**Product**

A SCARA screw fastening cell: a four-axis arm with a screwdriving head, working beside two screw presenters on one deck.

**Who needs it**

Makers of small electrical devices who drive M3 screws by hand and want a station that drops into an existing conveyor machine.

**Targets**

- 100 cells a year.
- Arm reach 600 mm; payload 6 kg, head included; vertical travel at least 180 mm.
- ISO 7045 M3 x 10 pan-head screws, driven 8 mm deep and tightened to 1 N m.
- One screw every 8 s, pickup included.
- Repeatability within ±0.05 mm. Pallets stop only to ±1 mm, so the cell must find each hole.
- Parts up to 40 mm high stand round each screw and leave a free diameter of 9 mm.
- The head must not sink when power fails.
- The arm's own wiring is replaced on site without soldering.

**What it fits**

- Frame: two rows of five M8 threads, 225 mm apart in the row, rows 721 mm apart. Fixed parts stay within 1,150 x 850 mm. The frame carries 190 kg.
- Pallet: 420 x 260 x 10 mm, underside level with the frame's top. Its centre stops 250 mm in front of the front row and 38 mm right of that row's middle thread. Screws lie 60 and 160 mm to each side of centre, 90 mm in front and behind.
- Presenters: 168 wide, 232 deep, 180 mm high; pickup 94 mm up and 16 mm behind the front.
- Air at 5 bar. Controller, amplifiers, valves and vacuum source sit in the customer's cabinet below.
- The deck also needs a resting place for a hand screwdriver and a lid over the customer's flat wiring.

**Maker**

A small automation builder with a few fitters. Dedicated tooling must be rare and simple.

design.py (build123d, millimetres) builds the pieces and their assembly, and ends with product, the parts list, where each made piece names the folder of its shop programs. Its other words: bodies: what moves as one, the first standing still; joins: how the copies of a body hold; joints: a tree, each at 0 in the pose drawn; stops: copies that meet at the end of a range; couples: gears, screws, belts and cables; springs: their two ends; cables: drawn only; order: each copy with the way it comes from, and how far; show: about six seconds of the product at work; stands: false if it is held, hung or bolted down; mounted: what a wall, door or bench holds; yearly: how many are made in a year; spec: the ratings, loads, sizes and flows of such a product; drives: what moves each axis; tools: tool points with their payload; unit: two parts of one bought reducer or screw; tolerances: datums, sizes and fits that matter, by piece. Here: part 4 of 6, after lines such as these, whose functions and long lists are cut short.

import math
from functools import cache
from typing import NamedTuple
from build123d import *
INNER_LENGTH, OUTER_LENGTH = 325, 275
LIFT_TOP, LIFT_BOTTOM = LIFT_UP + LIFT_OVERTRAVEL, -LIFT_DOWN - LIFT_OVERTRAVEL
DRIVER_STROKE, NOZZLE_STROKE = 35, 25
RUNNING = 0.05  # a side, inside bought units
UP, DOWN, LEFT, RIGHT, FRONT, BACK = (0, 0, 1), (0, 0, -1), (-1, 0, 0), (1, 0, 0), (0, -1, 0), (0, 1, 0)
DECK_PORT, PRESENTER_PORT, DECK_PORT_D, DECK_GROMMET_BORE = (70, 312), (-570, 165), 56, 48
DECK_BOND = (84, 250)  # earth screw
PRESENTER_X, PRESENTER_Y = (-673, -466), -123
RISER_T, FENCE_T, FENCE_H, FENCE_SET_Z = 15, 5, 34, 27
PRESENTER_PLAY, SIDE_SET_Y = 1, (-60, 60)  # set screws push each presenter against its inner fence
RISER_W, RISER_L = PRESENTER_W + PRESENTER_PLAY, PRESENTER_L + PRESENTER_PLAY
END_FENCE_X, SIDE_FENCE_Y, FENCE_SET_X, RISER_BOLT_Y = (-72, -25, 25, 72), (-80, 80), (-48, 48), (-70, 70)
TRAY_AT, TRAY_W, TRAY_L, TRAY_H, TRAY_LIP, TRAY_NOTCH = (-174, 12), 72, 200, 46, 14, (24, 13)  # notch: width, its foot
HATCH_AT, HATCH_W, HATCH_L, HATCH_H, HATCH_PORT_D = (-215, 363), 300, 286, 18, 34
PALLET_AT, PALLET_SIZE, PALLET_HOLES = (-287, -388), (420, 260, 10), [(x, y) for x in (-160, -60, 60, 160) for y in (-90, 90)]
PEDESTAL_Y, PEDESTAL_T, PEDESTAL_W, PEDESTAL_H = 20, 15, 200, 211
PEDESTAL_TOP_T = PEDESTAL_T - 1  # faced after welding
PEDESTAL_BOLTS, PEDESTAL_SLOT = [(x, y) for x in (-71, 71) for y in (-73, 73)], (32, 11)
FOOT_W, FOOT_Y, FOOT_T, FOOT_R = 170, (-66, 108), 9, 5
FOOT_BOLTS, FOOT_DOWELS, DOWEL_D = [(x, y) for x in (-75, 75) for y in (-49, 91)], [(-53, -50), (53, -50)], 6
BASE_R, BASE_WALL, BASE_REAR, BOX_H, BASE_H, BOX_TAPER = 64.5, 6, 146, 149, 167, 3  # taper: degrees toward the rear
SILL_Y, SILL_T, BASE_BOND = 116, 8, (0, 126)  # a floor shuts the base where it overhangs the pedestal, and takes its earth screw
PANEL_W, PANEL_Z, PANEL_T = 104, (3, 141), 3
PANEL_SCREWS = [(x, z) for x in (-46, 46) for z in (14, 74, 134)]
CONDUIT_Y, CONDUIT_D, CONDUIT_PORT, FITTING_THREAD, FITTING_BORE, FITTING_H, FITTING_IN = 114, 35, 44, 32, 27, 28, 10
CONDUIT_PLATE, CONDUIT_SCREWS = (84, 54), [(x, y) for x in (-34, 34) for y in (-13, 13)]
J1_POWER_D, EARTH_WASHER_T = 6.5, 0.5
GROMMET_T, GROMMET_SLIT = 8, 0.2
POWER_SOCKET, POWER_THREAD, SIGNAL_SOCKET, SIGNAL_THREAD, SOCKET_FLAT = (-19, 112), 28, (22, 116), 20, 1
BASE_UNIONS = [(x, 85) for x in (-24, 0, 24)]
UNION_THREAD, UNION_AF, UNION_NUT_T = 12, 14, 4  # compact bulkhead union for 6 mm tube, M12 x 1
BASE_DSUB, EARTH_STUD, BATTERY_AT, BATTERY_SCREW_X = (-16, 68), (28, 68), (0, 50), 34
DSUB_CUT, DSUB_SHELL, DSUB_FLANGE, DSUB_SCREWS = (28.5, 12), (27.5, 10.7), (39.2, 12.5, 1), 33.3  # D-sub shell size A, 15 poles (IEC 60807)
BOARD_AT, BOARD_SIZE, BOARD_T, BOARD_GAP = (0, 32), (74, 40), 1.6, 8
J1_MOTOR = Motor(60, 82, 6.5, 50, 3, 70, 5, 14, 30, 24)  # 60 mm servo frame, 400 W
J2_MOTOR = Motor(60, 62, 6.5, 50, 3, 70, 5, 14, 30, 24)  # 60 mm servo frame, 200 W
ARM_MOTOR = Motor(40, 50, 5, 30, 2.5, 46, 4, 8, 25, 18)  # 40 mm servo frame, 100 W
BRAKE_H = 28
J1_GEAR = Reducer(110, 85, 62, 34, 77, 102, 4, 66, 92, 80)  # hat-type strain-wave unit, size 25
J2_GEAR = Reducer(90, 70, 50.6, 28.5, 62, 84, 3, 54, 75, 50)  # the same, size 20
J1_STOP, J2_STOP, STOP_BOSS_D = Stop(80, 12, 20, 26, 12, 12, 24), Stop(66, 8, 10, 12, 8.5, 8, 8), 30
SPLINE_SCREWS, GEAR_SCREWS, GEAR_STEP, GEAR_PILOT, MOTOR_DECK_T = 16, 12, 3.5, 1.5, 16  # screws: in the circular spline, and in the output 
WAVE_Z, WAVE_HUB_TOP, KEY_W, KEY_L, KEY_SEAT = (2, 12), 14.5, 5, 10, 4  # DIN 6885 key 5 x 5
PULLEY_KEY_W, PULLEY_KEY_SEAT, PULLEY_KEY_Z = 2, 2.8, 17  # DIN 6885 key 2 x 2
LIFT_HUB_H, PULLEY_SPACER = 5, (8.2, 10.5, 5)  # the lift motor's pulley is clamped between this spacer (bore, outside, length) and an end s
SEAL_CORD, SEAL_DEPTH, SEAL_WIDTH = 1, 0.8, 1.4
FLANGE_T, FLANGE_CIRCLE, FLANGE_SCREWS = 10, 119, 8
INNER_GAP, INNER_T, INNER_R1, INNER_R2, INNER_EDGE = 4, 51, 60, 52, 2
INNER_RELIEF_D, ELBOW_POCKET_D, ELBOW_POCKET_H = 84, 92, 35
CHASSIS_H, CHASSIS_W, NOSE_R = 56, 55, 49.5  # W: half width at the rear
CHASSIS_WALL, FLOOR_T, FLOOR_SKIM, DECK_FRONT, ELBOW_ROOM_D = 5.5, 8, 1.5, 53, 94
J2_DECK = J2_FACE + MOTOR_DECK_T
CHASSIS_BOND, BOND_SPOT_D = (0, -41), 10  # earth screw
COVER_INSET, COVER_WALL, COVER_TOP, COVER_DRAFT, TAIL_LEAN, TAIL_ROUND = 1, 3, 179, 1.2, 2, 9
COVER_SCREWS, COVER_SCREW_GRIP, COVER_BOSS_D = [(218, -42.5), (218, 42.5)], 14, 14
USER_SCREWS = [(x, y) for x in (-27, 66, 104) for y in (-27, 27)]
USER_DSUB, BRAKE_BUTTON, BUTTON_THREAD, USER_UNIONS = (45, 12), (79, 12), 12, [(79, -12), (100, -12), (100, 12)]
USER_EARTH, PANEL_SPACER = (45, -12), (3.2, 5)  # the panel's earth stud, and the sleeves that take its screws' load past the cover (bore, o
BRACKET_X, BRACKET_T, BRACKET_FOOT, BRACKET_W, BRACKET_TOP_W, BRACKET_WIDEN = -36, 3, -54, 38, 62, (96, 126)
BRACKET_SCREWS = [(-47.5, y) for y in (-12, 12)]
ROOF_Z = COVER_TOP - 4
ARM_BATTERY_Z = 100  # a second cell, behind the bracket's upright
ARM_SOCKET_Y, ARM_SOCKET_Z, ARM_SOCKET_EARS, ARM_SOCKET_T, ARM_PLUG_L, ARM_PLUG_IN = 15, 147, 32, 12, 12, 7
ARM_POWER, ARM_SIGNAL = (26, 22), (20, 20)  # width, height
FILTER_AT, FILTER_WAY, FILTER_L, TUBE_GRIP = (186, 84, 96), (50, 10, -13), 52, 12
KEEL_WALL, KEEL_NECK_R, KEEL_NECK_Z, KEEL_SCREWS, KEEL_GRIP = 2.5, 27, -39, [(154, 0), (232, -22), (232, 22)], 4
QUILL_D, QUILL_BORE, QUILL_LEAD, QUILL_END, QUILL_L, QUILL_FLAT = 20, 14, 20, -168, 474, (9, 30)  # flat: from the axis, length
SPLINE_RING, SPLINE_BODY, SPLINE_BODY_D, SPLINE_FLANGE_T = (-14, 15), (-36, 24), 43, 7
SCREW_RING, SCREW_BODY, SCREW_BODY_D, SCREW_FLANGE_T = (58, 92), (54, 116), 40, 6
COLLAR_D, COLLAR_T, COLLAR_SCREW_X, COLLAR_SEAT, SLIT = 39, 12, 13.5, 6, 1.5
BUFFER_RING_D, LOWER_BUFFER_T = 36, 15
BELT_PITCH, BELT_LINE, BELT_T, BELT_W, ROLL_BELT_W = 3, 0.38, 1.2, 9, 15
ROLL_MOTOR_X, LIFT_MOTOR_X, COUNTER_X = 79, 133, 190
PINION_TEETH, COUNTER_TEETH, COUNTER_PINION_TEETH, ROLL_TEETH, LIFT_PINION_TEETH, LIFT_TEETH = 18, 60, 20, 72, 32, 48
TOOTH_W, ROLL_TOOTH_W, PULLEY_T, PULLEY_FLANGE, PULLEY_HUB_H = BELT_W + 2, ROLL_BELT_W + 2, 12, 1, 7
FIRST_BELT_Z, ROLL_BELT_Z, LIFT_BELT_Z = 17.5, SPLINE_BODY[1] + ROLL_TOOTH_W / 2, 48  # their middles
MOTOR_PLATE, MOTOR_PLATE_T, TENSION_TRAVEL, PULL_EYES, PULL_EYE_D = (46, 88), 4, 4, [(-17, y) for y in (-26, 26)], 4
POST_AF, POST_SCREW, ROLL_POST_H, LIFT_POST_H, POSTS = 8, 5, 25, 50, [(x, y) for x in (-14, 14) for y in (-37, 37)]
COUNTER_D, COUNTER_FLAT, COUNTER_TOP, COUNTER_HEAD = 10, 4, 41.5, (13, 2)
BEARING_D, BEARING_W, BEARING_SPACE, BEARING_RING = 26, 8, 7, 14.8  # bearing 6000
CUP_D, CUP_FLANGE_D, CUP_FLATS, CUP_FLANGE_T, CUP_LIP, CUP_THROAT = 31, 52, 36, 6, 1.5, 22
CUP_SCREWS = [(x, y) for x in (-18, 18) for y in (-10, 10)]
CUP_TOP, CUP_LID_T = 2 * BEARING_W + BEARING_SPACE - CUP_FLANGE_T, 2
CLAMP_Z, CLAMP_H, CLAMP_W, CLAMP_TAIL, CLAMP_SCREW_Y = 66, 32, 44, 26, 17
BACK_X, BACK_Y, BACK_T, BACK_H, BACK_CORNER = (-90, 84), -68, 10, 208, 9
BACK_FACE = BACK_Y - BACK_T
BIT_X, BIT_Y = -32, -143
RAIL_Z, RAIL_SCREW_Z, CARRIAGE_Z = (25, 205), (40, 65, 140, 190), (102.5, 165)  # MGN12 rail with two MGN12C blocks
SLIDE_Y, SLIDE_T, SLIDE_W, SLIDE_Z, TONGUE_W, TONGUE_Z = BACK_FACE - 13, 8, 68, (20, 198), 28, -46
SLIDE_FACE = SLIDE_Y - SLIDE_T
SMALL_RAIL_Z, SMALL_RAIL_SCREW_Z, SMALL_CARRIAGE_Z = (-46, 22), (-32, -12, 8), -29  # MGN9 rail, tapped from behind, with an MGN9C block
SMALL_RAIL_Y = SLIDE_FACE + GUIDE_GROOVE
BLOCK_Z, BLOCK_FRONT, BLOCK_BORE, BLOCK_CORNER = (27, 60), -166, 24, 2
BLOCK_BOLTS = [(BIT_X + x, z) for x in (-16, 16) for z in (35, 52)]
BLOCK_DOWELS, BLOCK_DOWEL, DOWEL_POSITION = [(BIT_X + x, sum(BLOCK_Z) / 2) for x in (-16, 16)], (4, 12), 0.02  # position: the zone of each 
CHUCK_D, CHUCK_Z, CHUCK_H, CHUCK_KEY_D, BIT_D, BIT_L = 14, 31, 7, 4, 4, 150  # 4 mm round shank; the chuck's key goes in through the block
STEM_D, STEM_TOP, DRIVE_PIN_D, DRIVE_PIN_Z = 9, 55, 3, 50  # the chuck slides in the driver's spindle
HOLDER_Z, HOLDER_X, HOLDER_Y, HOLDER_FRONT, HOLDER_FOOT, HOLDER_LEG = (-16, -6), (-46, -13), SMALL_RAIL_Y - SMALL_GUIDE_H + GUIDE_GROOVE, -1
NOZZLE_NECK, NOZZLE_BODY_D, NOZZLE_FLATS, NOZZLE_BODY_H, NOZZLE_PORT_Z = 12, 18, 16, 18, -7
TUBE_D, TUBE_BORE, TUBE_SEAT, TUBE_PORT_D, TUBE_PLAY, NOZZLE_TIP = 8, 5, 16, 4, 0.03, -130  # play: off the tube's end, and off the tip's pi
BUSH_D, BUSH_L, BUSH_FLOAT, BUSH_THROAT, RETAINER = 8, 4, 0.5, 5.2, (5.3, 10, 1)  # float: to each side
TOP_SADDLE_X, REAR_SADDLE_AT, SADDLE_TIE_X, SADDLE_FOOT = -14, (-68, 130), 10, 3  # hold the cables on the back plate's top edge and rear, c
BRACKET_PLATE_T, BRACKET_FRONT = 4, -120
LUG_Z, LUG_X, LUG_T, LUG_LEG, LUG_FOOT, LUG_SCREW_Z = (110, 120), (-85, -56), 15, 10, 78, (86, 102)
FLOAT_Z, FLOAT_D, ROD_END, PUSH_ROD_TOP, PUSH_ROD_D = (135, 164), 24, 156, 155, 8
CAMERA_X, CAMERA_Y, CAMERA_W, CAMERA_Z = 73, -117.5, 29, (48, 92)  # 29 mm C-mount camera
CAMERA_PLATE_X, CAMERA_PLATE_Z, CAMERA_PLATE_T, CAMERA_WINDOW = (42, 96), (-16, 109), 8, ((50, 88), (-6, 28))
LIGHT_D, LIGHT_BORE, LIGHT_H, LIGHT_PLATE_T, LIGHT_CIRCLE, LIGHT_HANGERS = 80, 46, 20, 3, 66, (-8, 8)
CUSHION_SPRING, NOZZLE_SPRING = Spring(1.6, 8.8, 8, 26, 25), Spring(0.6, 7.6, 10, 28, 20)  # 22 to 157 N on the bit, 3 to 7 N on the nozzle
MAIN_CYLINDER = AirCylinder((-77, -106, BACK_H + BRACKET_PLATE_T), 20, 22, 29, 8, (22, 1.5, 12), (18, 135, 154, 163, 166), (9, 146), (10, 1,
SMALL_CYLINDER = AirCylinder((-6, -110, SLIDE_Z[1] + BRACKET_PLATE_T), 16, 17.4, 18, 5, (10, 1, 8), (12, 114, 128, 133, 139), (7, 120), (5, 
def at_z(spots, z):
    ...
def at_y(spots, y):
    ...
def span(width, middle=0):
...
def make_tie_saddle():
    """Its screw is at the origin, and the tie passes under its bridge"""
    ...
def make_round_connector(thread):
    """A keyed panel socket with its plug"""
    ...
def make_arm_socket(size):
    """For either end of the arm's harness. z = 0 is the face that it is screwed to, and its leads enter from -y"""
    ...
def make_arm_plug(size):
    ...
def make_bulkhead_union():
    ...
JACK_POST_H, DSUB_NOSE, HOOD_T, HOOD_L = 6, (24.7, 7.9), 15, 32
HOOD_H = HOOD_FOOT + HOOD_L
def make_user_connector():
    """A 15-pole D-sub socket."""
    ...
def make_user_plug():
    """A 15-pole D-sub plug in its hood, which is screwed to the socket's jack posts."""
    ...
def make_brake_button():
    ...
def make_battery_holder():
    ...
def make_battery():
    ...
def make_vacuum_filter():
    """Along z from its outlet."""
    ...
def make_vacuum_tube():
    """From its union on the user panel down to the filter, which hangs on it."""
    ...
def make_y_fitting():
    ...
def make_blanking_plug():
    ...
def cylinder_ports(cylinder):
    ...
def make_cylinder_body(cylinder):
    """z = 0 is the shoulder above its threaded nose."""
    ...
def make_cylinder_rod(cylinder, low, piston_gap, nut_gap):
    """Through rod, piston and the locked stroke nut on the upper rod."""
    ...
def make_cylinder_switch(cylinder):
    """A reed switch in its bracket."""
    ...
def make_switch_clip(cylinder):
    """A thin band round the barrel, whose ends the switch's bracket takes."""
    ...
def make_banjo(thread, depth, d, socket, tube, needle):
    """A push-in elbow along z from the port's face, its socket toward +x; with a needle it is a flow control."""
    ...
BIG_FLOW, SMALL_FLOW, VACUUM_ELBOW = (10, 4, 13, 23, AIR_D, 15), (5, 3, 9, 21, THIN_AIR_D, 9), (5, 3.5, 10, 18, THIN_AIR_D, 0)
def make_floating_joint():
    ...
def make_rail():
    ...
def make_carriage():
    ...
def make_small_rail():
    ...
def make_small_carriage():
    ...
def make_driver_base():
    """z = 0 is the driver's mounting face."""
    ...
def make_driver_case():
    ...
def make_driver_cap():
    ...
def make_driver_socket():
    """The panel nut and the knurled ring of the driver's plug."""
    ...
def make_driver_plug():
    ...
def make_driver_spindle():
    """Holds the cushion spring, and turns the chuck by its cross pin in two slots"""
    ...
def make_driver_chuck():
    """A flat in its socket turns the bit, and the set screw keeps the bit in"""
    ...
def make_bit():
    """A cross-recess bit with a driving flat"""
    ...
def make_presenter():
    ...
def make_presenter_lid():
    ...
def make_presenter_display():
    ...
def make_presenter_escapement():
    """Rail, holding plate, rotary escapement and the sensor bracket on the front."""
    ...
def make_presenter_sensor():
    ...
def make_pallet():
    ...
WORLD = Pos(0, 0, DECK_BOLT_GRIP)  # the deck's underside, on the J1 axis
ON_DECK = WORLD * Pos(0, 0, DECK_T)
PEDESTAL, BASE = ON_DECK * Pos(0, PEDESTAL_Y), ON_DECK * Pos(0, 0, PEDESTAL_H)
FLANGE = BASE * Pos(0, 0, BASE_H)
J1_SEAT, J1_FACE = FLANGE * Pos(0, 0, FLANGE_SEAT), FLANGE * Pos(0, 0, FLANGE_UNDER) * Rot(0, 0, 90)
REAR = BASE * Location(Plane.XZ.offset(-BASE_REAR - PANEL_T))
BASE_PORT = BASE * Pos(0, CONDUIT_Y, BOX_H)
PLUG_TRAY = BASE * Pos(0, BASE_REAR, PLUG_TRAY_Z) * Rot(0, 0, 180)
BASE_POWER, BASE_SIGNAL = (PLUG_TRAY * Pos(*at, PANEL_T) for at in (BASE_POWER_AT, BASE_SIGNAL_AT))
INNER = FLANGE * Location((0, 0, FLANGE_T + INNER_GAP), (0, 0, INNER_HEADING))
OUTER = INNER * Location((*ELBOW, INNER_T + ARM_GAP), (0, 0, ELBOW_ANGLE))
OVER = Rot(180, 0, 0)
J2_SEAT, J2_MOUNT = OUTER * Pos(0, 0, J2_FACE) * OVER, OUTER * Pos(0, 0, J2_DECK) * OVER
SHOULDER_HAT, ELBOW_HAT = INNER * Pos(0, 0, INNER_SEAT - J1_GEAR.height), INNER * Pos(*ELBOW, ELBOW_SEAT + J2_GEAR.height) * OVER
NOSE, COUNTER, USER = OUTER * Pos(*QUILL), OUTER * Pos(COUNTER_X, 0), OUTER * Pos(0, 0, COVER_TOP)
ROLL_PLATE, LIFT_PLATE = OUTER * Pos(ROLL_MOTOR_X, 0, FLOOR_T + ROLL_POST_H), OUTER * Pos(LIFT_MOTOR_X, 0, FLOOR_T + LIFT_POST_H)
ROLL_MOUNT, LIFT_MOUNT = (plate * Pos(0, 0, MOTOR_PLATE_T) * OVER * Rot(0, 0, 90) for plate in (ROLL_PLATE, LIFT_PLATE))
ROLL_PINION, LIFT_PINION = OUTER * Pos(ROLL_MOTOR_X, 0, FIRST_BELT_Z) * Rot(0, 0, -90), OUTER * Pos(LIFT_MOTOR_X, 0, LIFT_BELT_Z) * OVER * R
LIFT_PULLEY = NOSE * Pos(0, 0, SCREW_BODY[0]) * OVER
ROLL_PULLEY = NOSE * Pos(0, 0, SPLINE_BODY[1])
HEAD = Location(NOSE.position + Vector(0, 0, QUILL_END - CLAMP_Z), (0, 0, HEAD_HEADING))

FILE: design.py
# one collar on the clamp, and two at the quill's top, where the upper backs the one that meets the buffer
COLLARS = [HEAD * Pos(0, 0, CLAMP_Z + CLAMP_H) * Rot(0, 0, 90), *(HEAD * Pos(0, 0, CLAMP_Z + QUILL_L - k * COLLAR_T) * Rot(0, 0, -65) * OVER for k in (1, 0))]
MAIN, SMALL = HEAD * Pos(*MAIN_CYLINDER.at), HEAD * Pos(*SMALL_CYLINDER.at)
DRIVER, NOZZLE, CAMERA = HEAD * Pos(*BIT, BLOCK_Z[1]), HEAD * Pos(*BIT, HOLDER_Z[0]), HEAD * Pos(CAMERA_X, CAMERA_Y)
LIGHT = CAMERA * Pos(0, 0, CAMERA_PLATE_Z[0] - LIGHT_PLATE_T)
RISERS = [ON_DECK * Pos(*at) for at in RISERS_AT]
PRESENTERS = [ON_DECK * Pos(x + side * PRESENTER_PLAY / 2, PRESENTER_Y, RISER_T) for x, side in zip(PRESENTER_X, (1, -1))]
END_FENCES = [riser * Rot(0, 0, turn) * Location(Plane.XZ.offset(RISER_L / 2)) for riser in RISERS for turn in (0, 180)]
SIDE_FENCES = [riser * Rot(0, 0, turn) * Location(Plane.XZ.offset(RISER_W / 2)) for riser in RISERS for turn in (90, 270)]
FILTER = OUTER * Location(Plane(FILTER_AT, x_dir=(5, 1, 20), z_dir=FILTER_WAY))
SADDLES = [HEAD * Pos(*TOP_SADDLE_AT, BACK_H), HEAD * Location(Plane(*at_y([REAR_SADDLE_AT], BACK_Y), x_dir=UP, z_dir=BACK))]
CHUCK = HEAD * Pos(*BIT) * Rot(0, 0, 90)
WASHER_T, SLOT_WASHER_T, END_WASHER_T, COUNTER_WASHER_T, PLATE_WASHER_T = 1.6, 4, 1.5, 2.5, 1
LIFT_HUB_END = LIFT_PINION * Pos(0, 0, TOOTH_W / 2 + PULLEY_FLANGE + LIFT_HUB_H)
FOOT_DOWEL_L, FOOT_DOWEL_OUT, EARTH_NUT_T = 16, 6, 3.2
BONDS = [ON_DECK * Pos(*DECK_BOND), BASE * Pos(*BASE_BOND, SILL_T), OUTER * Pos(*CHASSIS_BOND, J2_DECK)]
EARTH_STUDS = [REAR * Pos(*EARTH_STUD, PANEL_T), USER * Pos(*USER_EARTH) * OVER]  # on the inner faces of the two panels
POWER_BREAK, SIGNAL_BREAK = (OUTER * Location(Plane.YZ.offset(BRACKET_FACE)) * Pos(y, ARM_SOCKET_Z) for y in span(2 * ARM_SOCKET_Y))
BATTERIES = [REAR * Pos(*BATTERY_AT, PANEL_T), OUTER * Location(Plane((BRACKET_FACE - BRACKET_T, 0, ARM_BATTERY_Z), x_dir=UP, z_dir=LEFT))]
BEARING_SEATS = [(0, 0, -CUP_FLANGE_T), (0, 0, CUP_TOP - BEARING_W)]
ARCH_SIDE = (USER.position - BASE_PORT.position).cross(Vector(UP)).normalized()  # across the plane of the conduit
GROMMETS = [Location(Plane(frame.position + Vector(0, 0, z), x_dir=Vector(way).cross(ARCH_SIDE), z_dir=way))
            for frame, z, way in ((BASE_PORT, PANEL_T - FITTING_IN, UP), (USER, PANEL_T - FITTING_IN + GROMMET_T, DOWN))]
UPPER_BUFFER_T = QUILL_END + QUILL_L - 2 * COLLAR_T + LIFT_BOTTOM - SCREW_BODY[1]


def facing(frame, spots, way=UP):
    """Places at the spots whose z points that way."""
    return [frame * Location(Plane(tuple(p), z_dir=way)) for p in spots]


def heads(frame, holes, lift=0):
    """Places for the screws that go into clearance holes."""
    return [frame * Location(Plane(Vector(h.at) + Vector(h.along) * (h.sunk - lift), z_dir=-Vector(h.along))) for h in holes if not h.thread and not h.reamed]


def outside_rear(spots):
    return [REAR * Pos(*p) * Rot(0, 180, 0) for p in spots]


def earth_nuts(face):
    """On a stud's serrated washer; the ring terminals lie between them."""
    return [face * Pos(0, 0, EARTH_WASHER_T + k * EARTH_NUT_T) for k in (0, 1)]


def on_ports(frame, cylinder):
    return [frame * Location(Plane(start, x_dir=UP, z_dir=(cylinder.side, 0, 0))) for start, *_ in cylinder_ports(cylinder)]


def seal_at(frame, z):
    return [frame * Pos(0, 0, z)]


VACUUM_ELBOWS = [NOZZLE * Location(Plane((s * NOZZLE_FLATS / 2, 0, NOZZLE_PORT_Z), x_dir=way, z_dir=(s, 0, 0))) for s, way in ((-1, DOWN), (1, FRONT))]

BODIES = {
    "frame": {
        "Deck": [WORLD], "Deck screw": heads(WORLD, DECK_HOLES), "Deck grommet": facing(WORLD, at_z([DECK_PORT, PRESENTER_PORT], 0)),
        "Pedestal foot": [PEDESTAL], "Pedestal column": [PEDESTAL * Pos(0, 0, PEDESTAL_T)], "Pedestal top": [PEDESTAL * Pos(0, 0, PEDESTAL_H - PEDESTAL_TOP_T)],
        "Pedestal washer": facing(PEDESTAL, at_z(PEDESTAL_BOLTS, PEDESTAL_T)), "Pedestal screw": facing(PEDESTAL, at_z(PEDESTAL_BOLTS, PEDESTAL_T + SLOT_WASHER_T)),
        "Riser": RISERS, "Riser screw": [p for riser in RISERS for p in heads(riser, RISER_HOLES)], "End fence": END_FENCES, "Side fence": SIDE_FENCES,
        "Fence screw": [p for fences, holes in ((END_FENCES, END_FENCE_HOLES), (SIDE_FENCES, SIDE_FENCE_HOLES)) for fence in fences for p in heads(fence, holes)],
        "Fence set screw": [fence * Pos(x, FENCE_SET_Z, FENCE_T - 0.5) for fence in END_FENCES for x in FENCE_SET_X]
        + [fence * Pos(y, FENCE_SET_Z, FENCE_T - PRESENTER_PLAY) for fence in SIDE_FENCES[1:3] for y in SIDE_SET_Y],
        "Presenter": PRESENTERS, "Presenter lid": PRESENTERS, "Presenter display": PRESENTERS, "Presenter escapement": PRESENTERS,
        "Presenter sensor": [at * Pos(x, 0) for at in PRESENTERS for x in (-25, 25)],
        "Holder tray": [ON_DECK * Pos(*TRAY_AT)], "Flat box": [ON_DECK * Pos(*HATCH_AT)], "Pallet": [WORLD * Pos(*PALLET_AT)],
        "Base": [BASE], "Foot dowel": facing(BASE, at_z(FOOT_DOWELS, FOOT_DOWEL_OUT - FOOT_DOWEL_L)), "Foot washer": facing(BASE, at_z(FOOT_BOLTS, FOOT_T)), "Foot screw": facing(BASE, at_z(FOOT_BOLTS, FOOT_T + WASHER_T)),
        "Motor flange": [FLANGE], "Flange screw": heads(FLANGE, FLANGE_HOLES[:FLANGE_SCREWS]), "J1 spline screw": heads(FLANGE, FLANGE_HOLES[FLANGE_SCREWS:]),
        "J1 circular spline": [J1_SEAT], "J1 inner O-ring": seal_at(J1_SEAT, SEAL_DEPTH / 2), "Motor O-ring": seal_at(J1_FACE, SEAL_DEPTH / 2),
        "J1 motor": [J1_FACE], "J1 encoder": [J1_FACE * Pos(0, 0, -J1_MOTOR.length)], "J1 motor screw": facing(J1_FACE, at_z(motor_spots(J1_MOTOR), -J1_MOTOR.flange), DOWN),
        "J1 buffer": facing(BASE, at_z(J1_BUFFERS, BASE_H)),
        "Conduit plate": [BASE_PORT], "Conduit plate screw": facing(BASE_PORT, at_z(CONDUIT_SCREWS, PANEL_T + EARTH_WASHER_T)),
        "Conduit fitting": [BASE_PORT * Pos(0, 0, PANEL_T)], "Conduit locknut": [BASE_PORT * OVER], "Grommet": GROMMETS[:1],
        "Connector panel": [REAR], "Connector panel screw": outside_rear(PANEL_SCREWS),
        "Power connector": outside_rear([POWER_SOCKET]), "Power connector nut": facing(REAR, at_z([POWER_SOCKET], PANEL_T)),
        "Round connector": outside_rear([SIGNAL_SOCKET]), "Connector nut": facing(REAR, at_z([SIGNAL_SOCKET], PANEL_T)),
        "Bulkhead union": outside_rear(BASE_UNIONS), "Union nut": facing(REAR, at_z(BASE_UNIONS, PANEL_T)),
        "User connector": outside_rear([BASE_DSUB]), "User connector screw": outside_rear(at_z(dsub_spots(BASE_DSUB), -DSUB_FLANGE[2])),
        "User plug": outside_rear([BASE_DSUB]), "User plug screw": outside_rear(at_z(dsub_spots(BASE_DSUB), -HOOD_H)),
        "Earth screw": outside_rear([EARTH_STUD]), "Earth nut": earth_nuts(EARTH_STUDS[0]),
        "Earth washer": BONDS[:2] + facing(BASE_PORT, at_z(CONDUIT_SCREWS, PANEL_T)) + EARTH_STUDS[:1],
        "Bond screw": [bond * Pos(0, 0, EARTH_WASHER_T) for bond in BONDS[:2]],
        "Battery holder": BATTERIES[:1], "Battery": BATTERIES[:1], "Battery screw": facing(BATTERIES[0], at_z(BATTERY_EARS, 2)),
        "Plug tray": [PLUG_TRAY], "Plug tray screw": outside_rear(PLUG_TRAY_SPOTS),
        "Base power socket": [BASE_POWER], "Base power plug": [BASE_POWER], "Base signal socket": [BASE_SIGNAL], "Base signal plug": [BASE_SIGNAL],
        "Base socket screw": facing(PLUG_TRAY, at_z(BASE_SOCKET_SPOTS, PANEL_T + 2)),
        "Board standoff": facing(PLUG_TRAY, at_z(STANDOFF_SPOTS, 0)), "Encoder board": [PLUG_TRAY * Pos(*BOARD_AT, BOARD_GAP)],
        "Board screw": facing(PLUG_TRAY, at_z(STANDOFF_SPOTS, BOARD_GAP + BOARD_T))},
    "shoulder rotor": {
        "J1 rotor": [J1_FACE], "J1 wave generator": [J1_FACE * Pos(0, 0, MOTOR_DECK_T)], "Shaft key": [J1_FACE * Pos(KEY_SEAT, 0, MOTOR_DECK_T + KEY_Z)],
        "Shaft spacer": [J1_FACE * Pos(0, 0, J1_MOTOR.spigot)], "Shaft washer": [J1_SEAT * Pos(0, 0, WAVE_HUB_TOP)], "Shaft screw": [J1_SEAT * Pos(0, 0, WAVE_HUB_TOP + END_WASHER_T)]},
    "inner arm": {
        "Inner arm": [INNER], "J1 flexspline": [SHOULDER_HAT], "J1 outer O-ring": seal_at(SHOULDER_HAT, J1_GEAR.height - SEAL_DEPTH / 2),
        "Shoulder screw": heads(INNER, INNER_ARM_HOLES[:GEAR_SCREWS]), "Stop screw": facing(INNER, [(J1_STOP.radius, 0, 0)], DOWN), "J2 buffer": facing(INNER, at_z(J2_BUFFERS, INNER_T)),
        "J2 flexspline": [ELBOW_HAT], "J2 outer O-ring": seal_at(ELBOW_HAT, J2_GEAR.height - SEAL_DEPTH / 2), "Elbow screw": facing(INNER, at_z(ELBOW_SPOTS, ELBOW_POCKET_H), DOWN)},
    "outer arm": {
        "Chassis": [OUTER], "J2 circular spline": [J2_SEAT], "J2 inner O-ring": seal_at(J2_SEAT, SEAL_DEPTH / 2), "J2 spline screw": heads(OUTER, CHASSIS_TOP_HOLES),
        "J2 motor": [J2_MOUNT], "J2 encoder": [J2_MOUNT * Pos(0, 0, -J2_MOTOR.length)], "J2 motor screw": facing(J2_MOUNT, at_z(motor_spots(J2_MOTOR), -J2_MOTOR.flange), DOWN),
        "Motor O-ring": seal_at(J2_MOUNT, SEAL_DEPTH / 2), "J2 stop screw": facing(OUTER, [(J2_STOP.radius, 0, 0)], DOWN),
        "Spline nut support": [NOSE], "Spline nut screw": facing(NOSE, at_z(NUT_SPOTS, SPLINE_FLANGE[1])),
        "Nut plate": [NOSE * Pos(0, 0, CHASSIS_H)], "Nut plate screw": heads(NOSE * Pos(0, 0, CHASSIS_H), NUT_PLATE_HOLES),
        "Screw nut support": [NOSE], "Screw nut screw": facing(NOSE, at_z(NUT_SPOTS, SCREW_FLANGE[1])),
        "Bearing cup": [COUNTER], "Bearing lid": [COUNTER * Pos(0, 0, -CUP_FLANGE_T - CUP_LID_T)], "Cup screw": facing(COUNTER, at_z(CUP_SCREWS, -CUP_FLANGE_T - CUP_LID_T), DOWN),
        "Bearing outer ring": facing(COUNTER, BEARING_SEATS),
        "Outer spacer": [COUNTER * Pos(0, 0, BEARING_W - CUP_FLANGE_T)],
        "Short post": facing(OUTER, at_z(ROLL_POSTS, FLOOR_T)), "Long post": facing(OUTER, at_z(LIFT_POSTS, FLOOR_T)), "Motor plate": [ROLL_PLATE, LIFT_PLATE],
        "Plate washer": [p for plate in (ROLL_PLATE, LIFT_PLATE) for p in facing(plate, at_z(POSTS, MOTOR_PLATE_T))],
        "Short post screw": facing(ROLL_PLATE, at_z(POSTS, MOTOR_PLATE_T + PLATE_WASHER_T)), "Long post screw": facing(LIFT_PLATE, at_z(POSTS, MOTOR_PLATE_T + PLATE_WASHER_T)),
        "J4 motor": [ROLL_MOUNT], "J4 brake": [ROLL_MOUNT * Pos(0, 0, -ARM_MOTOR.length)], "J4 encoder": [ROLL_MOUNT * Pos(0, 0, -ARM_MOTOR.length - BRAKE_H)],
        "J4 motor screw": facing(ROLL_MOUNT, at_z(motor_spots(ARM_MOTOR), -ARM_MOTOR.flange), DOWN),
        "J3 motor": [LIFT_MOUNT], "J3 brake": [LIFT_MOUNT * Pos(0, 0, -ARM_MOTOR.length)], "J3 encoder": [LIFT_MOUNT * Pos(0, 0, -ARM_MOTOR.length - BRAKE_H)],
        "J3 motor screw": facing(LIFT_MOUNT, at_z(motor_spots(ARM_MOTOR), -ARM_MOTOR.flange), DOWN),
        "First roll belt": [OUTER * Pos(0, 0, FIRST_BELT_Z)], "Second roll belt": [OUTER * Pos(0, 0, ROLL_BELT_Z)], "Lift belt": [OUTER * Pos(0, 0, LIFT_BELT_Z)],
        "Harness bracket": [OUTER], "Bracket screw": facing(OUTER, at_z(BRACKET_SCREWS, J2_DECK + BRACKET_T)),
        "Arm power socket": [POWER_BREAK], "Arm power plug": [POWER_BREAK], "Arm signal socket": [SIGNAL_BREAK], "Arm signal plug": [SIGNAL_BREAK],
        "Arm socket screw": facing(OUTER, [(BRACKET_FACE + 2, *spot) for spot in ARM_SOCKET_SPOTS], RIGHT),
        "Arm battery holder": BATTERIES[1:], "Battery": BATTERIES[1:], "Battery screw": facing(BATTERIES[1], at_z(BATTERY_EARS, 2)),
        "Earth washer": BONDS[2:] + EARTH_STUDS[1:], "Bond screw": [BONDS[2] * Pos(0, 0, EARTH_WASHER_T)],
        "Earth screw": [USER * Pos(*USER_EARTH, PANEL_T)], "Earth nut": earth_nuts(EARTH_STUDS[1]),
        "Cover": [OUTER], "Cover insert": facing(OUTER, at_z(COVER_SCREWS, CHASSIS_H), DOWN), "Cover screw": facing(OUTER, at_z(COVER_SCREWS, CHASSIS_H - COVER_SCREW_GRIP), DOWN),
        "Keel cover": [OUTER], "Keel screw": facing(OUTER, at_z(KEEL_SCREWS, -KEEL_GRIP), DOWN),
        "User panel": [USER], "Panel spacer": facing(OUTER, at_z(USER_SCREWS, ROOF_Z)), "User panel screw": facing(USER, at_z(USER_SCREWS, PANEL_T)),
        "Conduit fitting": [USER * Pos(0, 0, PANEL_T)], "Conduit locknut": [USER * OVER], "Grommet": GROMMETS[1:],
        "Bulkhead union": facing(USER, at_z(USER_UNIONS, PANEL_T)), "Union nut": [USER * Pos(*p) * OVER for p in USER_UNIONS],
        "User connector": [USER * Pos(*USER_DSUB, PANEL_T)], "User connector screw": facing(USER, at_z(dsub_spots(USER_DSUB), PANEL_T + DSUB_FLANGE[2])),
        "User plug": [USER * Pos(*USER_DSUB, PANEL_T)], "User plug screw": facing(USER, at_z(dsub_spots(USER_DSUB), PANEL_T + HOOD_H)),
        "Brake button": [USER * Pos(*BRAKE_BUTTON, PANEL_T)], "Button nut": [USER * Pos(*BRAKE_BUTTON) * OVER],
        "Vacuum tube": [OUTER], "Vacuum filter": [FILTER], "Y fitting": [FILTER * Pos(0, 0, FILTER_L)], "Blanking plug": [FILTER * Pos(7, 0, FILTER_L + 32)]},
    "elbow rotor": {
        "J2 rotor": [J2_MOUNT], "J2 wave generator": [J2_SEAT], "Shaft key": [J2_SEAT * Pos(KEY_SEAT, 0, KEY_Z)],
        "Shaft spacer": [J2_MOUNT * Pos(0, 0, J2_MOTOR.spigot)], "Shaft washer": [J2_SEAT * Pos(0, 0, WAVE_HUB_TOP)], "Shaft screw": [J2_SEAT * Pos(0, 0, WAVE_HUB_TOP + END_WASHER_T)]},
    "lift rotor": {"J3 rotor": [LIFT_MOUNT], "Pulley key": [LIFT_MOUNT * Pos(PULLEY_KEY_SEAT, 0, PULLEY_KEY_Z)], "Lift motor pulley": [LIFT_PINION],
                   "Pulley spacer": [LIFT_MOUNT * Pos(0, 0, ARM_MOTOR.spigot)], "Pulley washer": [LIFT_HUB_END], "Pulley end screw": [LIFT_HUB_END * Pos(0, 0, END_WASHER_T)]},
    "screw nut": {"Screw nut": [NOSE], "Lift pulley": [LIFT_PULLEY], "Lift pulley screw": heads(LIFT_PULLEY, LIFT_PULLEY_HOLES), "Upper buffer": [NOSE * Pos(0, 0, SCREW_BODY[1])]},
    "roll rotor": {"J4 rotor": [ROLL_MOUNT], "Pulley key": [ROLL_MOUNT * Pos(PULLEY_KEY_SEAT, 0, PULLEY_KEY_Z)], "Roll motor pulley": [ROLL_PINION],
                   "Pulley set screw": facing(ROLL_PINION, [(0.01 - HUB_D / 2, 0, PULLEY_SET_Z)], LEFT)},
    "countershaft": {
        "Countershaft": [COUNTER], "Bearing inner ring": facing(COUNTER, BEARING_SEATS), "Bearing spacer": [COUNTER * Pos(0, 0, BEARING_W - CUP_FLANGE_T)],
        "Counter wheel": [COUNTER], "Counter pinion": [COUNTER * Pos(0, 0, ROLL_BELT_Z)],
        "Countershaft washer": [COUNTER * Pos(0, 0, COUNTER_PINION_TOP)], "Countershaft screw": [COUNTER * Pos(0, 0, COUNTER_PINION_TOP + COUNTER_WASHER_T)]},
    "spline nut": {"Spline nut": [NOSE], "Roll pulley": [ROLL_PULLEY], "Roll pulley screw": heads(ROLL_PULLEY, ROLL_PULLEY_HOLES), "Lower buffer": [NOSE * Pos(0, 0, SPLINE_BODY[0] - LOWER_BUFFER_T)]},
    "quill": {
        "Quill": [HEAD * Pos(0, 0, CLAMP_Z)], "Stop collar": COLLARS, "Collar screw": [p for collar in COLLARS for p in heads(collar, COLLAR_HOLES)],
        "Quill clamp": [HEAD], "Clamp screw": heads(HEAD, CLAMP_HOLES), "Clamp set screw": facing(HEAD, [(QUILL_FLAT[0] + 12, 0, CLAMP_SET_Z)], RIGHT),
        "Back plate": [HEAD], "Back plate screw": heads(HEAD, BACK_PLATE_HOLES), "Tie saddle": SADDLES, "Saddle screw": [saddle * Pos(0, 0, SADDLE_FOOT) for saddle in SADDLES],
        "Rail": [HEAD * Pos(BIT_X, BACK_FACE)], "Rail screw": facing(HEAD, at_y(RAIL_SPOTS, BACK_FACE - 3.5), FRONT),
        "Main bracket": [HEAD * Pos(0, 0, BACK_H)], "Main bracket screw": facing(HEAD, at_z(MAIN_BRACKET_SPOTS, BACK_H + BRACKET_PLATE_T)),
        "Main cylinder": [MAIN], "Main cylinder switch": [MAIN * Pos(0, 0, MAIN_CYLINDER.switch)], "Main switch clip": [MAIN * Pos(0, 0, MAIN_CYLINDER.switch - 4)],
        "Main cylinder nut": [MAIN * Pos(0, 0, -BRACKET_PLATE_T) * OVER],
        "Main flow control": on_ports(MAIN, MAIN_CYLINDER),
        "Camera plate": [HEAD], "Camera plate screw": heads(HEAD, CAMERA_PLATE_HOLES[:4]), "Camera cradle": [HEAD], "Cradle screw": heads(HEAD, CAMERA_PLATE_HOLES[4:]),
        "Camera cap": [HEAD], "Cap screw": heads(HEAD, CAP_HOLES), "Camera": [CAMERA], "Lens": [CAMERA],
        "Light plate": [LIGHT], "Ring light": [LIGHT], "Light screw": heads(LIGHT, LIGHT_PLATE_HOLES[:4]), "Light plate screw": heads(LIGHT, LIGHT_PLATE_HOLES[4:])},

    "driver slide": {
        "Carriage": [HEAD * Pos(BIT_X, BACK_FACE, z) for z in CARRIAGE_Z], "Slide plate": [HEAD], "Carriage screw": heads(HEAD, SLIDE_PLATE_HOLES[:len(CARRIAGE_SPOTS)]),
        "Lug": [HEAD], "Lug screw": heads(HEAD, LUG_HOLES), "Main piston rod": [MAIN], "Floating joint": [HEAD * Pos(*MAIN_CYLINDER.at[:2])],
        "Rod nut": facing(HEAD, at_z([MAIN_CYLINDER.at[:2]], FLOAT_Z[1]) + at_z([MAIN_CYLINDER.at[:2]], LUG_Z[1])),
        "Driver block": [HEAD], "Block dowel": facing(HEAD, at_y(BLOCK_DOWELS, SLIDE_FACE + BLOCK_DOWEL[1] / 2), FRONT), "Block screw": facing(HEAD, at_y(BLOCK_BOLTS, SLIDE_Y - 4.5), BACK),
        "Driver base": [DRIVER], "Driver case": [DRIVER], "Driver cap": [DRIVER], "Driver socket": [DRIVER], "Driver plug": [DRIVER], "Driver screw": heads(HEAD, BLOCK_HOLES[:4]),
        "Small rail": [HEAD * Pos(BIT_X, SMALL_RAIL_Y)], "Small rail screw": facing(HEAD, at_y(SMALL_RAIL_SPOTS, SLIDE_Y - SMALL_RAIL_SUNK), BACK),
        "Small bracket": [HEAD * Pos(0, 0, SLIDE_Z[1])], "Small bracket screw": facing(HEAD, at_z(SMALL_BRACKET_SPOTS, SLIDE_Z[1] + BRACKET_PLATE_T)),
        "Small cylinder": [SMALL], "Small cylinder switch": [SMALL * Pos(0, 0, SMALL_CYLINDER.switch)], "Small switch clip": [SMALL * Pos(0, 0, SMALL_CYLINDER.switch - 4)],
        "Small cylinder nut": [SMALL * Pos(0, 0, -BRACKET_PLATE_T) * OVER],
        "Small flow control": on_ports(SMALL, SMALL_CYLINDER)},
    "nozzle rod": {
        "Small piston rod": [SMALL], "Push rod": [HEAD * Pos(*SMALL_CYLINDER.at[:2], PUSH_ROD_FOOT)], "Push rod nut": [HEAD * Pos(*SMALL_CYLINDER.at[:2], PUSH_ROD_TOP)],
        "Push rod screw": heads(HEAD, HOLDER_HOLES[:1]), "Nozzle spring": [HEAD * Pos(*SMALL_CYLINDER.at[:2], HOLDER_Z[1])]},
    "nozzle slide": {
        "Small carriage": [HEAD * Pos(BIT_X, SMALL_RAIL_Y, SMALL_CARRIAGE_Z)], "Nozzle holder": [HEAD], "Holder screw": facing(HEAD, at_y(HOLDER_SPOTS, HOLDER_Y - HOLDER_LEG), FRONT),
        "Holder clamp screw": heads(HEAD, HOLDER_HOLES[1:2]),
        "Vacuum body": [NOZZLE], "Bit bush": [NOZZLE * Pos(0, 0, BUSH_FLOOR)], "Bush retainer": [NOZZLE * Pos(0, 0, NECK_H - RETAINER[2])],
        "Suction tube": [HEAD * Pos(*BIT, TUBE_FOOT)], "Nozzle tip": [HEAD * Pos(*BIT, NOZZLE_TIP)], "Vacuum elbow": VACUUM_ELBOWS,
        "Blanking plug": facing(VACUUM_ELBOWS[1], [(VACUUM_ELBOW[3], 0, 2.5 + VACUUM_ELBOW[2] / 2)], RIGHT)},
    "spindle": {"Driver spindle": [CHUCK * Pos(0, 0, BLOCK_Z[1])], "Cushion spring": [CHUCK * Pos(0, 0, STEM_TOP)]},
    "chuck": {"Driver chuck": [CHUCK], "Bit": [CHUCK], "Chuck screw": facing(CHUCK, [(0, 0.5 - BIT_D / 2 - 5, CHUCK_SCREW_Z)], FRONT)},
}
AT, COPIES = {}, {body: {} for body in BODIES}
for body, pieces in BODIES.items():
    for name, places in pieces.items():
        COPIES[body][name] = [f"{name}-{len(AT.get(name, [])) + k + 1}" for k in range(len(places))]
        AT[name] = AT.get(name, []) + places

SMALL_ROD_END = PUSH_ROD_TOP - 10 - SMALL_CYLINDER.at[2]

if __name__ == "__main__":
    assembly = Compound(children=[
        *[at * make_deck() for at in AT["Deck"]],  # Deck
        *[at * make_flat_screw(8, 35) for at in AT["Deck screw"]],  # Deck screw
        *[at * make_deck_grommet() for at in AT["Deck grommet"]],  # Deck grommet
        *[at * make_pedestal_foot() for at in AT["Pedestal foot"]],  # Pedestal foot
        *[at * make_pedestal_column() for at in AT["Pedestal column"]],  # Pedestal column
        *[at * make_pedestal_top() for at in AT["Pedestal top"]],  # Pedestal top
        *[at * make_ring(8.4, 21, SLOT_WASHER_T) for at in AT["Pedestal washer"]],  # Pedestal washer
        *[at * make_cap_screw(8, 35) for at in AT["Pedestal screw"]],  # Pedestal screw
        *[at * make_riser() for at in AT["Riser"]],  # Riser
        *[at * make_flat_screw(6, 25) for at in AT["Riser screw"]],  # Riser screw
        *[at * make_end_fence() for at in AT["End fence"]],  # End fence
        *[at * make_side_fence() for at in AT["Side fence"]],  # Side fence
        *[at * make_flat_screw(4, 12) for at in AT["Fence screw"]],  # Fence screw
        *[at * make_set_screw(4, 5) for at in AT["Fence set screw"]],  # Fence set screw
        *[at * make_presenter() for at in AT["Presenter"]],  # Presenter
        *[at * make_presenter_lid() for at in AT["Presenter lid"]],  # Presenter lid
        *[at * make_presenter_display() for at in AT["Presenter display"]],  # Presenter display
        *[at * make_presenter_escapement() for at in AT["Presenter escapement"]],  # Presenter escapement
        *[at * make_presenter_sensor() for at in AT["Presenter sensor"]],  # Presenter sensor
        *[at * make_holder_tray() for at in AT["Holder tray"]],  # Holder tray
        *[at * make_flat_box() for at in AT["Flat box"]],  # Flat box
        *[at * make_pallet() for at in AT["Pallet"]],  # Pallet
        *[at * make_base() for at in AT["Base"]],  # Base
        *[at * make_dowel(DOWEL_D, FOOT_DOWEL_L) for at in AT["Foot dowel"]],  # Foot dowel
        *[at * make_ring(8.4, 16, WASHER_T) for at in AT["Foot washer"]],  # Foot washer
        *[at * make_cap_screw(8, 20) for at in AT["Foot screw"]],  # Foot screw
        *[at * make_motor_flange() for at in AT["Motor flange"]],  # Motor flange
        *[at * make_cap_screw(4, 14) for at in AT["Flange screw"]],  # Flange screw
        *[at * make_cap_screw(4, 20) for at in AT["J1 spline screw"]],  # J1 spline screw
        *[at * make_circular_spline(J1_GEAR) for at in AT["J1 circular spline"]],  # J1 circular spline
        *[at * make_flexspline(J1_GEAR) for at in AT["J1 flexspline"]],  # J1 flexspline
        *[at * make_wave_generator(J1_GEAR) for at in AT["J1 wave generator"]],  # J1 wave generator
        *[at * make_o_ring(J1_GEAR.inner_seal) for at in AT["J1 inner O-ring"]],  # J1 inner O-ring
        *[at * make_o_ring(J1_GEAR.outer_seal) for at in AT["J1 outer O-ring"]],  # J1 outer O-ring
        *[at * make_stator(J1_MOTOR) for at in AT["J1 motor"]],  # J1 motor
        *[at * make_rotor(J1_MOTOR) for at in AT["J1 rotor"]],  # J1 rotor
        *[at * make_encoder(J1_MOTOR) for at in AT["J1 encoder"]],  # J1 encoder
        *[at * make_cap_screw(5, 14) for at in AT["J1 motor screw"]],  # J1 motor screw
        *[at * make_o_ring(J1_MOTOR.pilot) for at in AT["Motor O-ring"]],  # Motor O-ring
        *[at * make_shaft_spacer() for at in AT["Shaft spacer"]],  # Shaft spacer
        *[at * make_key(KEY_W) for at in AT["Shaft key"]],  # Shaft key
        *[at * make_ring(5.3, 20, END_WASHER_T) for at in AT["Shaft washer"]],  # Shaft washer
        *[at * make_cap_screw(5, 12) for at in AT["Shaft screw"]],  # Shaft screw
        *[at * make_buffer(J1_STOP) for at in AT["J1 buffer"]],  # J1 buffer
        *[at * make_conduit_plate() for at in AT["Conduit plate"]],  # Conduit plate
        *[at * make_button_screw(4, 12) for at in AT["Conduit plate screw"]],  # Conduit plate screw
        *[at * make_conduit_fitting() for at in AT["Conduit fitting"]],  # Conduit fitting
        *[at * make_grommet() for at in AT["Grommet"]],  # Grommet
        *[at * make_nut(32, 36, 5) for at in AT["Conduit locknut"]],  # Conduit locknut
        *[at * make_connector_panel() for at in AT["Connector panel"]],  # Connector panel
        *[at * make_button_screw(4, 10) for at in AT["Connector panel screw"]],  # Connector panel screw
        *[at * make_round_connector(POWER_THREAD) for at in AT["Power connector"]],  # Power connector
        *[at * make_nut(POWER_THREAD, 32, 4) for at in AT["Power connector nut"]],  # Power connector nut
        *[at * make_round_connector(SIGNAL_THREAD) for at in AT["Round connector"]],  # Round connector
        *[at * make_nut(SIGNAL_THREAD, 24, 3) for at in AT["Connector nut"]],  # Connector nut
        *[at * make_bulkhead_union() for at in AT["Bulkhead union"]],  # Bulkhead union
        *[at * make_nut(UNION_THREAD, UNION_AF, UNION_NUT_T) for at in AT["Union nut"]],  # Union nut
        *[at * make_user_connector() for at in AT["User connector"]],  # User connector
        *[at * make_post(3, 5, JACK_POST_H, 5) for at in AT["User connector screw"]],  # User connector screw
        *[at * make_user_plug() for at in AT["User plug"]],  # User plug
        *[at * make_cap_screw(3, 35) for at in AT["User plug screw"]],  # User plug screw
        *[at * make_cap_screw(4, 14) for at in AT["Earth screw"]],  # Earth screw
        *[at * make_nut(4, 7, EARTH_NUT_T) for at in AT["Earth nut"]],  # Earth nut
        *[at * make_ring(4.3, 8, EARTH_WASHER_T) for at in AT["Earth washer"]],  # Earth washer
        *[at * make_cap_screw(4, 8) for at in AT["Bond screw"]],  # Bond screw
        *[at * make_battery_holder() for at in AT["Battery holder"]],  # Battery holder
        *[at * make_battery() for at in AT["Battery"]],  # Battery
        *[at * make_button_screw(3, 5) for at in AT["Battery screw"]],  # Battery screw
        *[at * make_plug_tray() for at in AT["Plug tray"]],  # Plug tray
        *[at * make_button_screw(4, 6) for at in AT["Plug tray screw"]],  # Plug tray screw
        *[at * make_arm_socket(ARM_POWER) for at in AT["Base power socket"]],  # Base power socket
        *[at * make_arm_plug(ARM_POWER) for at in AT["Base power plug"]],  # Base power plug
        *[at * make_arm_socket(ARM_SIGNAL) for at in AT["Base signal socket"]],  # Base signal socket
        *[at * make_arm_plug(ARM_SIGNAL) for at in AT["Base signal plug"]],  # Base signal plug
        *[at * make_button_screw(3, 6) for at in AT["Base socket screw"]],  # Base socket screw
        *[at * make_ring(3, STANDOFF_D, BOARD_GAP) for at in AT["Board standoff"]],  # Board standoff
        *[at * make_encoder_board() for at in AT["Encoder board"]],  # Encoder board
        *[at * make_button_screw(3, 6) for at in AT["Board screw"]],  # Board screw
        *[at * make_inner_arm() for at in AT["Inner arm"]],  # Inner arm
        *[at * make_cap_screw(4, 25) for at in AT["Shoulder screw"]],  # Shoulder screw
        *[at * make_cap_screw(J1_STOP.screw, J1_STOP.screw_length) for at in AT["Stop screw"]],  # Stop screw
        *[at * make_cap_screw(J2_STOP.screw, J2_STOP.screw_length) for at in AT["J2 stop screw"]],  # J2 stop screw
        *[at * make_buffer(J2_STOP) for at in AT["J2 buffer"]],  # J2 buffer
        *[at * make_circular_spline(J2_GEAR) for at in AT["J2 circular spline"]],  # J2 circular spline
        *[at * make_flexspline(J2_GEAR) for at in AT["J2 flexspline"]],  # J2 flexspline
        *[at * make_wave_generator(J2_GEAR) for at in AT["J2 wave generator"]],  # J2 wave generator
        *[at * make_o_ring(J2_GEAR.inner_seal) for at in AT["J2 inner O-ring"]],  # J2 inner O-ring
        *[at * make_o_ring(J2_GEAR.outer_seal) for at in AT["J2 outer O-ring"]],  # J2 outer O-ring
        *[at * make_cap_screw(3, 20) for at in AT["Elbow screw"]],  # Elbow screw
        *[at * make_chassis() for at in AT["Chassis"]],  # Chassis
        *[at * make_cap_screw(3, 20) for at in AT["J2 spline screw"]],  # J2 spline screw
        *[at * make_stator(J2_MOTOR) for at in AT["J2 motor"]],  # J2 motor
        *[at * make_rotor(J2_MOTOR) for at in AT["J2 rotor"]],  # J2 rotor
        *[at * make_encoder(J2_MOTOR) for at in AT["J2 encoder"]],  # J2 encoder
        *[at * make_cap_screw(5, 14) for at in AT["J2 motor screw"]],  # J2 motor screw
        *[at * make_quill() for at in AT["Quill"]],  # Quill
        *[at * make_spline_support() for at in AT["Spline nut support"]],  # Spline nut support
        *[at * make_spline_nut() for at in AT["Spline nut"]],  # Spline nut
        *[at * make_screw_support() for at in AT["Screw nut support"]],  # Screw nut support
        *[at * make_screw_nut() for at in AT["Screw nut"]],  # Screw nut
        *[at * make_cap_screw(4, 14) for at in AT["Spline nut screw"]],  # Spline nut screw
        *[at * make_nut_plate() for at in AT["Nut plate"]],  # Nut plate
        *[at * make_cap_screw(4, 16) for at in AT["Nut plate screw"]],  # Nut plate screw
        *[at * make_cap_screw(4, 14) for at in AT["Screw nut screw"]],  # Screw nut screw
        *[at * make_roll_pulley() for at in AT["Roll pulley"]],  # Roll pulley
        *[at * make_cap_screw(4, 14) for at in AT["Roll pulley screw"]],  # Roll pulley screw
        *[at * make_lift_pulley() for at in AT["Lift pulley"]],  # Lift pulley
        *[at * make_cap_screw(3, 16) for at in AT["Lift pulley screw"]],  # Lift pulley screw
        *[at * make_ring(QUILL_D + 2, BUFFER_RING_D, UPPER_BUFFER_T) for at in AT["Upper buffer"]],  # Upper buffer
        *[at * make_ring(QUILL_D + 2, BUFFER_RING_D, LOWER_BUFFER_T) for at in AT["Lower buffer"]],  # Lower buffer
        *[at * make_stop_collar() for at in AT["Stop collar"]],  # Stop collar
        *[at * make_cap_screw(4, 14) for at in AT["Collar screw"]],  # Collar screw
        *[at * make_bearing_cup() for at in AT["Bearing cup"]],  # Bearing cup
        *[at * make_bearing_lid() for at in AT["Bearing lid"]],  # Bearing lid
        *[at * make_button_screw(4, 16) for at in AT["Cup screw"]],  # Cup screw
        *[at * make_ring(BEARING_RING + 2 * RUNNING, BEARING_D, BEARING_W) for at in AT["Bearing outer ring"]],  # Bearing outer ring
        *[at * make_ring(COUNTER_D, BEARING_RING, BEARING_W) for at in AT["Bearing inner ring"]],  # Bearing inner ring
        *[at * make_bearing_spacer() for at in AT["Bearing spacer"]],  # Bearing spacer
        *[at * make_outer_spacer() for at in AT["Outer spacer"]],  # Outer spacer
        *[at * make_countershaft() for at in AT["Countershaft"]],  # Countershaft
        *[at * make_counter_wheel() for at in AT["Counter wheel"]],  # Counter wheel
        *[at * make_counter_pinion() for at in AT["Counter pinion"]],  # Counter pinion
        *[at * make_ring(4.3, 12, COUNTER_WASHER_T) for at in AT["Countershaft washer"]],  # Countershaft washer
        *[at * make_cap_screw(4, 12) for at in AT["Countershaft screw"]],  # Countershaft screw
        *[at * make_post(POST_SCREW, POST_AF, ROLL_POST_H, FLOOR_T) for at in AT["Short post"]],  # Short post
        *[at * make_post(POST_SCREW, POST_AF, LIFT_POST_H, FLOOR_T) for at in AT["Long post"]],  # Long post
        *[at * make_motor_plate() for at in AT["Motor plate"]],  # Motor plate
        *[at * make_ring(5.3, 10, PLATE_WASHER_T) for at in AT["Plate washer"]],  # Plate washer
        *[at * make_cap_screw(POST_SCREW, 12) for at in AT["Short post screw"]],  # Short post screw
        *[at * make_cap_screw(POST_SCREW, 12) for at in AT["Long post screw"]],  # Long post screw
        *[at * make_stator(ARM_MOTOR) for at in AT["J4 motor"]],  # J4 motor
        *[at * make_rotor(ARM_MOTOR) for at in AT["J4 rotor"]],  # J4 rotor
        *[at * make_brake() for at in AT["J4 brake"]],  # J4 brake
        *[at * make_encoder(ARM_MOTOR) for at in AT["J4 encoder"]],  # J4 encoder
        *[at * make_cap_screw(4, 10) for at in AT["J4 motor screw"]],  # J4 motor screw
        *[at * make_stator(ARM_MOTOR) for at in AT["J3 motor"]],  # J3 motor
        *[at * make_rotor(ARM_MOTOR) for at in AT["J3 rotor"]],  # J3 rotor
        *[at * make_brake() for at in AT["J3 brake"]],  # J3 brake
        *[at * make_encoder(ARM_MOTOR) for at in AT["J3 encoder"]],  # J3 encoder
        *[at * make_cap_screw(4, 10) for at in AT["J3 motor screw"]],  # J3 motor screw
        *[at * make_motor_pulley(PINION_TEETH, PULLEY_HUB_H, True) for at in AT["Roll motor pulley"]],  # Roll motor pulley
        *[at * make_motor_pulley(LIFT_PINION_TEETH, LIFT_HUB_H, False) for at in AT["Lift motor pulley"]],  # Lift motor pulley
        *[at * make_key(PULLEY_KEY_W) for at in AT["Pulley key"]],  # Pulley key
        *[at * make_set_screw(3, 4) for at in AT["Pulley set screw"]],  # Pulley set screw
        *[at * make_pulley_spacer() for at in AT["Pulley spacer"]],  # Pulley spacer
        *[at * make_ring(3.2, 12, END_WASHER_T) for at in AT["Pulley washer"]],  # Pulley washer
        *[at * make_cap_screw(3, 8) for at in AT["Pulley end screw"]],  # Pulley end screw
        *[at * make_belt(ROLL_MOTOR_X, PINION_TEETH, COUNTER_X, COUNTER_TEETH) for at in AT["First roll belt"]],  # First roll belt
        *[at * make_belt(COUNTER_X, COUNTER_PINION_TEETH, OUTER_LENGTH, ROLL_TEETH, ROLL_BELT_W) for at in AT["Second roll belt"]],  # Second roll belt
        *[at * make_belt(LIFT_MOTOR_X, LIFT_PINION_TEETH, OUTER_LENGTH, LIFT_TEETH) for at in AT["Lift belt"]],  # Lift belt
        *[at * make_harness_bracket() for at in AT["Harness bracket"]],  # Harness bracket
        *[at * make_cap_screw(4, 10) for at in AT["Bracket screw"]],  # Bracket screw
        *[at * make_arm_socket(ARM_POWER) for at in AT["Arm power socket"]],  # Arm power socket
        *[at * make_arm_plug(ARM_POWER) for at in AT["Arm power plug"]],  # Arm power plug
        *[at * make_arm_socket(ARM_SIGNAL) for at in AT["Arm signal socket"]],  # Arm signal socket
        *[at * make_arm_plug(ARM_SIGNAL) for at in AT["Arm signal plug"]],  # Arm signal plug
        *[at * make_button_screw(3, 6) for at in AT["Arm socket screw"]],  # Arm socket screw
        *[at * make_battery_holder() for at in AT["Arm battery holder"]],  # Arm battery holder
        *[at * make_cover() for at in AT["Cover"]],  # Cover
        *[at * make_insert(4, 6) for at in AT["Cover insert"]],  # Cover insert
        *[at * make_cap_screw(4, 20) for at in AT["Cover screw"]],  # Cover screw
        *[at * make_keel_cover() for at in AT["Keel cover"]],  # Keel cover
        *[at * make_cap_screw(3, 10) for at in AT["Keel screw"]],  # Keel screw
        *[at * make_user_panel() for at in AT["User panel"]],  # User panel
        *[at * make_ring(*PANEL_SPACER, COVER_TOP - ROOF_Z) for at in AT["Panel spacer"]],  # Panel spacer
        *[at * make_button_screw(3, 10) for at in AT["User panel screw"]],  # User panel screw
        *[at * make_brake_button() for at in AT["Brake button"]],  # Brake button
        *[at * make_nut(12, 14, 2.5) for at in AT["Button nut"]],  # Button nut
        *[at * make_vacuum_tube() for at in AT["Vacuum tube"]],  # Vacuum tube
        *[at * make_vacuum_filter() for at in AT["Vacuum filter"]],  # Vacuum filter
        *[at * make_blanking_plug() for at in AT["Blanking plug"]],  # Blanking plug
        *[at * make_y_fitting() for at in AT["Y fitting"]],  # Y fitting
        *[at * make_quill_clamp() for at in AT["Quill clamp"]],  # Quill clamp
        *[at * make_cap_screw(5, 25) for at in AT["Clamp screw"]],  # Clamp screw
        *[at * make_set_screw(5, 12) for at in AT["Clamp set screw"]],  # Clamp set screw
        *[at * make_back_plate() for at in AT["Back plate"]],  # Back plate
        *[at * make_cap_screw(5, 16) for at in AT["Back plate screw"]],  # Back plate screw
        *[at * make_tie_saddle() for at in AT["Tie saddle"]],  # Tie saddle
        *[at * make_button_screw(3, 8) for at in AT["Saddle screw"]],  # Saddle screw
        *[at * make_rail() for at in AT["Rail"]],  # Rail
        *[at * make_carriage() for at in AT["Carriage"]],  # Carriage
        *[at * make_cap_screw(3, 10) for at in AT["Rail screw"]],  # Rail screw
        *[at * make_cap_screw(3, 8) for at in AT["Carriage screw"]],  # Carriage screw
        *[at * make_main_bracket() for at in AT["Main bracket"]],  # Main bracket
        *[at * make_cap_screw(5, 14) for at in AT["Main bracket screw"]],  # Main bracket screw
        *[at * make_cylinder_body(MAIN_CYLINDER) for at in AT["Main cylinder"]],  # Main cylinder
        *[at * make_cylinder_rod(MAIN_CYLINDER, ROD_END - MAIN_CYLINDER.at[2], 0, DRIVER_STROKE) for at in AT["Main piston rod"]],  # Main piston rod
        *[at * make_cylinder_switch(MAIN_CYLINDER) for at in AT["Main cylinder switch"]],  # Main cylinder switch
        *[at * make_switch_clip(MAIN_CYLINDER) for at in AT["Main switch clip"]],  # Main switch clip
        *[at * make_nut(22, 29, 7) for at in AT["Main cylinder nut"]],  # Main cylinder nut
        *[at * make_banjo(*BIG_FLOW) for at in AT["Main flow control"]],  # Main flow control
        *[at * make_floating_joint() for at in AT["Floating joint"]],  # Floating joint
        *[at * make_nut(8, 13, 4) for at in AT["Rod nut"]],  # Rod nut
        *[at * make_lug() for at in AT["Lug"]],  # Lug
        *[at * make_cap_screw(4, 20) for at in AT["Lug screw"]],  # Lug screw
        *[at * make_slide_plate() for at in AT["Slide plate"]],  # Slide plate
        *[at * make_driver_block() for at in AT["Driver block"]],  # Driver block
        *[at * make_dowel(*BLOCK_DOWEL) for at in AT["Block dowel"]],  # Block dowel
        *[at * make_cap_screw(4, 12) for at in AT["Block screw"]],  # Block screw
        *[at * make_driver_base() for at in AT["Driver base"]],  # Driver base
        *[at * make_driver_case() for at in AT["Driver case"]],  # Driver case
        *[at * make_driver_cap() for at in AT["Driver cap"]],  # Driver cap
        *[at * make_driver_socket() for at in AT["Driver socket"]],  # Driver socket
        *[at * make_driver_plug() for at in AT["Driver plug"]],  # Driver plug
        *[at * make_driver_spindle() for at in AT["Driver spindle"]],  # Driver spindle

        *[at * make_driver_chuck() for at in AT["Driver chuck"]],  # Driver chuck
        *[at * coil(CUSHION_SPRING) for at in AT["Cushion spring"]],  # Cushion spring
        *[at * make_cap_screw(4, 30) for at in AT["Driver screw"]],  # Driver screw
        *[at * make_bit() for at in AT["Bit"]],  # Bit
        *[at * make_set_screw(3, 5) for at in AT["Chuck screw"]],  # Chuck screw
        *[at * make_small_rail() for at in AT["Small rail"]],  # Small rail
        *[at * make_small_carriage() for at in AT["Small carriage"]],  # Small carriage
        *[at * make_cap_screw(3, 8) for at in AT["Small rail screw"]],  # Small rail screw
        *[at * make_small_bracket() for at in AT["Small bracket"]],  # Small bracket
        *[at * make_cap_screw(4, 12) for at in AT["Small bracket screw"]],  # Small bracket screw
        *[at * make_cylinder_body(SMALL_CYLINDER) for at in AT["Small cylinder"]],  # Small cylinder
        *[at * make_cylinder_rod(SMALL_CYLINDER, SMALL_ROD_END, NOZZLE_STROKE, 0) for at in AT["Small piston rod"]],  # Small piston rod
        *[at * make_cylinder_switch(SMALL_CYLINDER) for at in AT["Small cylinder switch"]],  # Small cylinder switch
        *[at * make_switch_clip(SMALL_CYLINDER) for at in AT["Small switch clip"]],  # Small switch clip
        *[at * make_nut(10, 14, 4) for at in AT["Small cylinder nut"]],  # Small cylinder nut
        *[at * make_banjo(*SMALL_FLOW) for at in AT["Small flow control"]],  # Small flow control
        *[at * make_push_rod() for at in AT["Push rod"]],  # Push rod
        *[at * make_nut(5, 8, 2.5) for at in AT["Push rod nut"]],  # Push rod nut
        *[at * make_shoulder_screw() for at in AT["Push rod screw"]],  # Push rod screw
        *[at * make_nozzle_spring() for at in AT["Nozzle spring"]],  # Nozzle spring
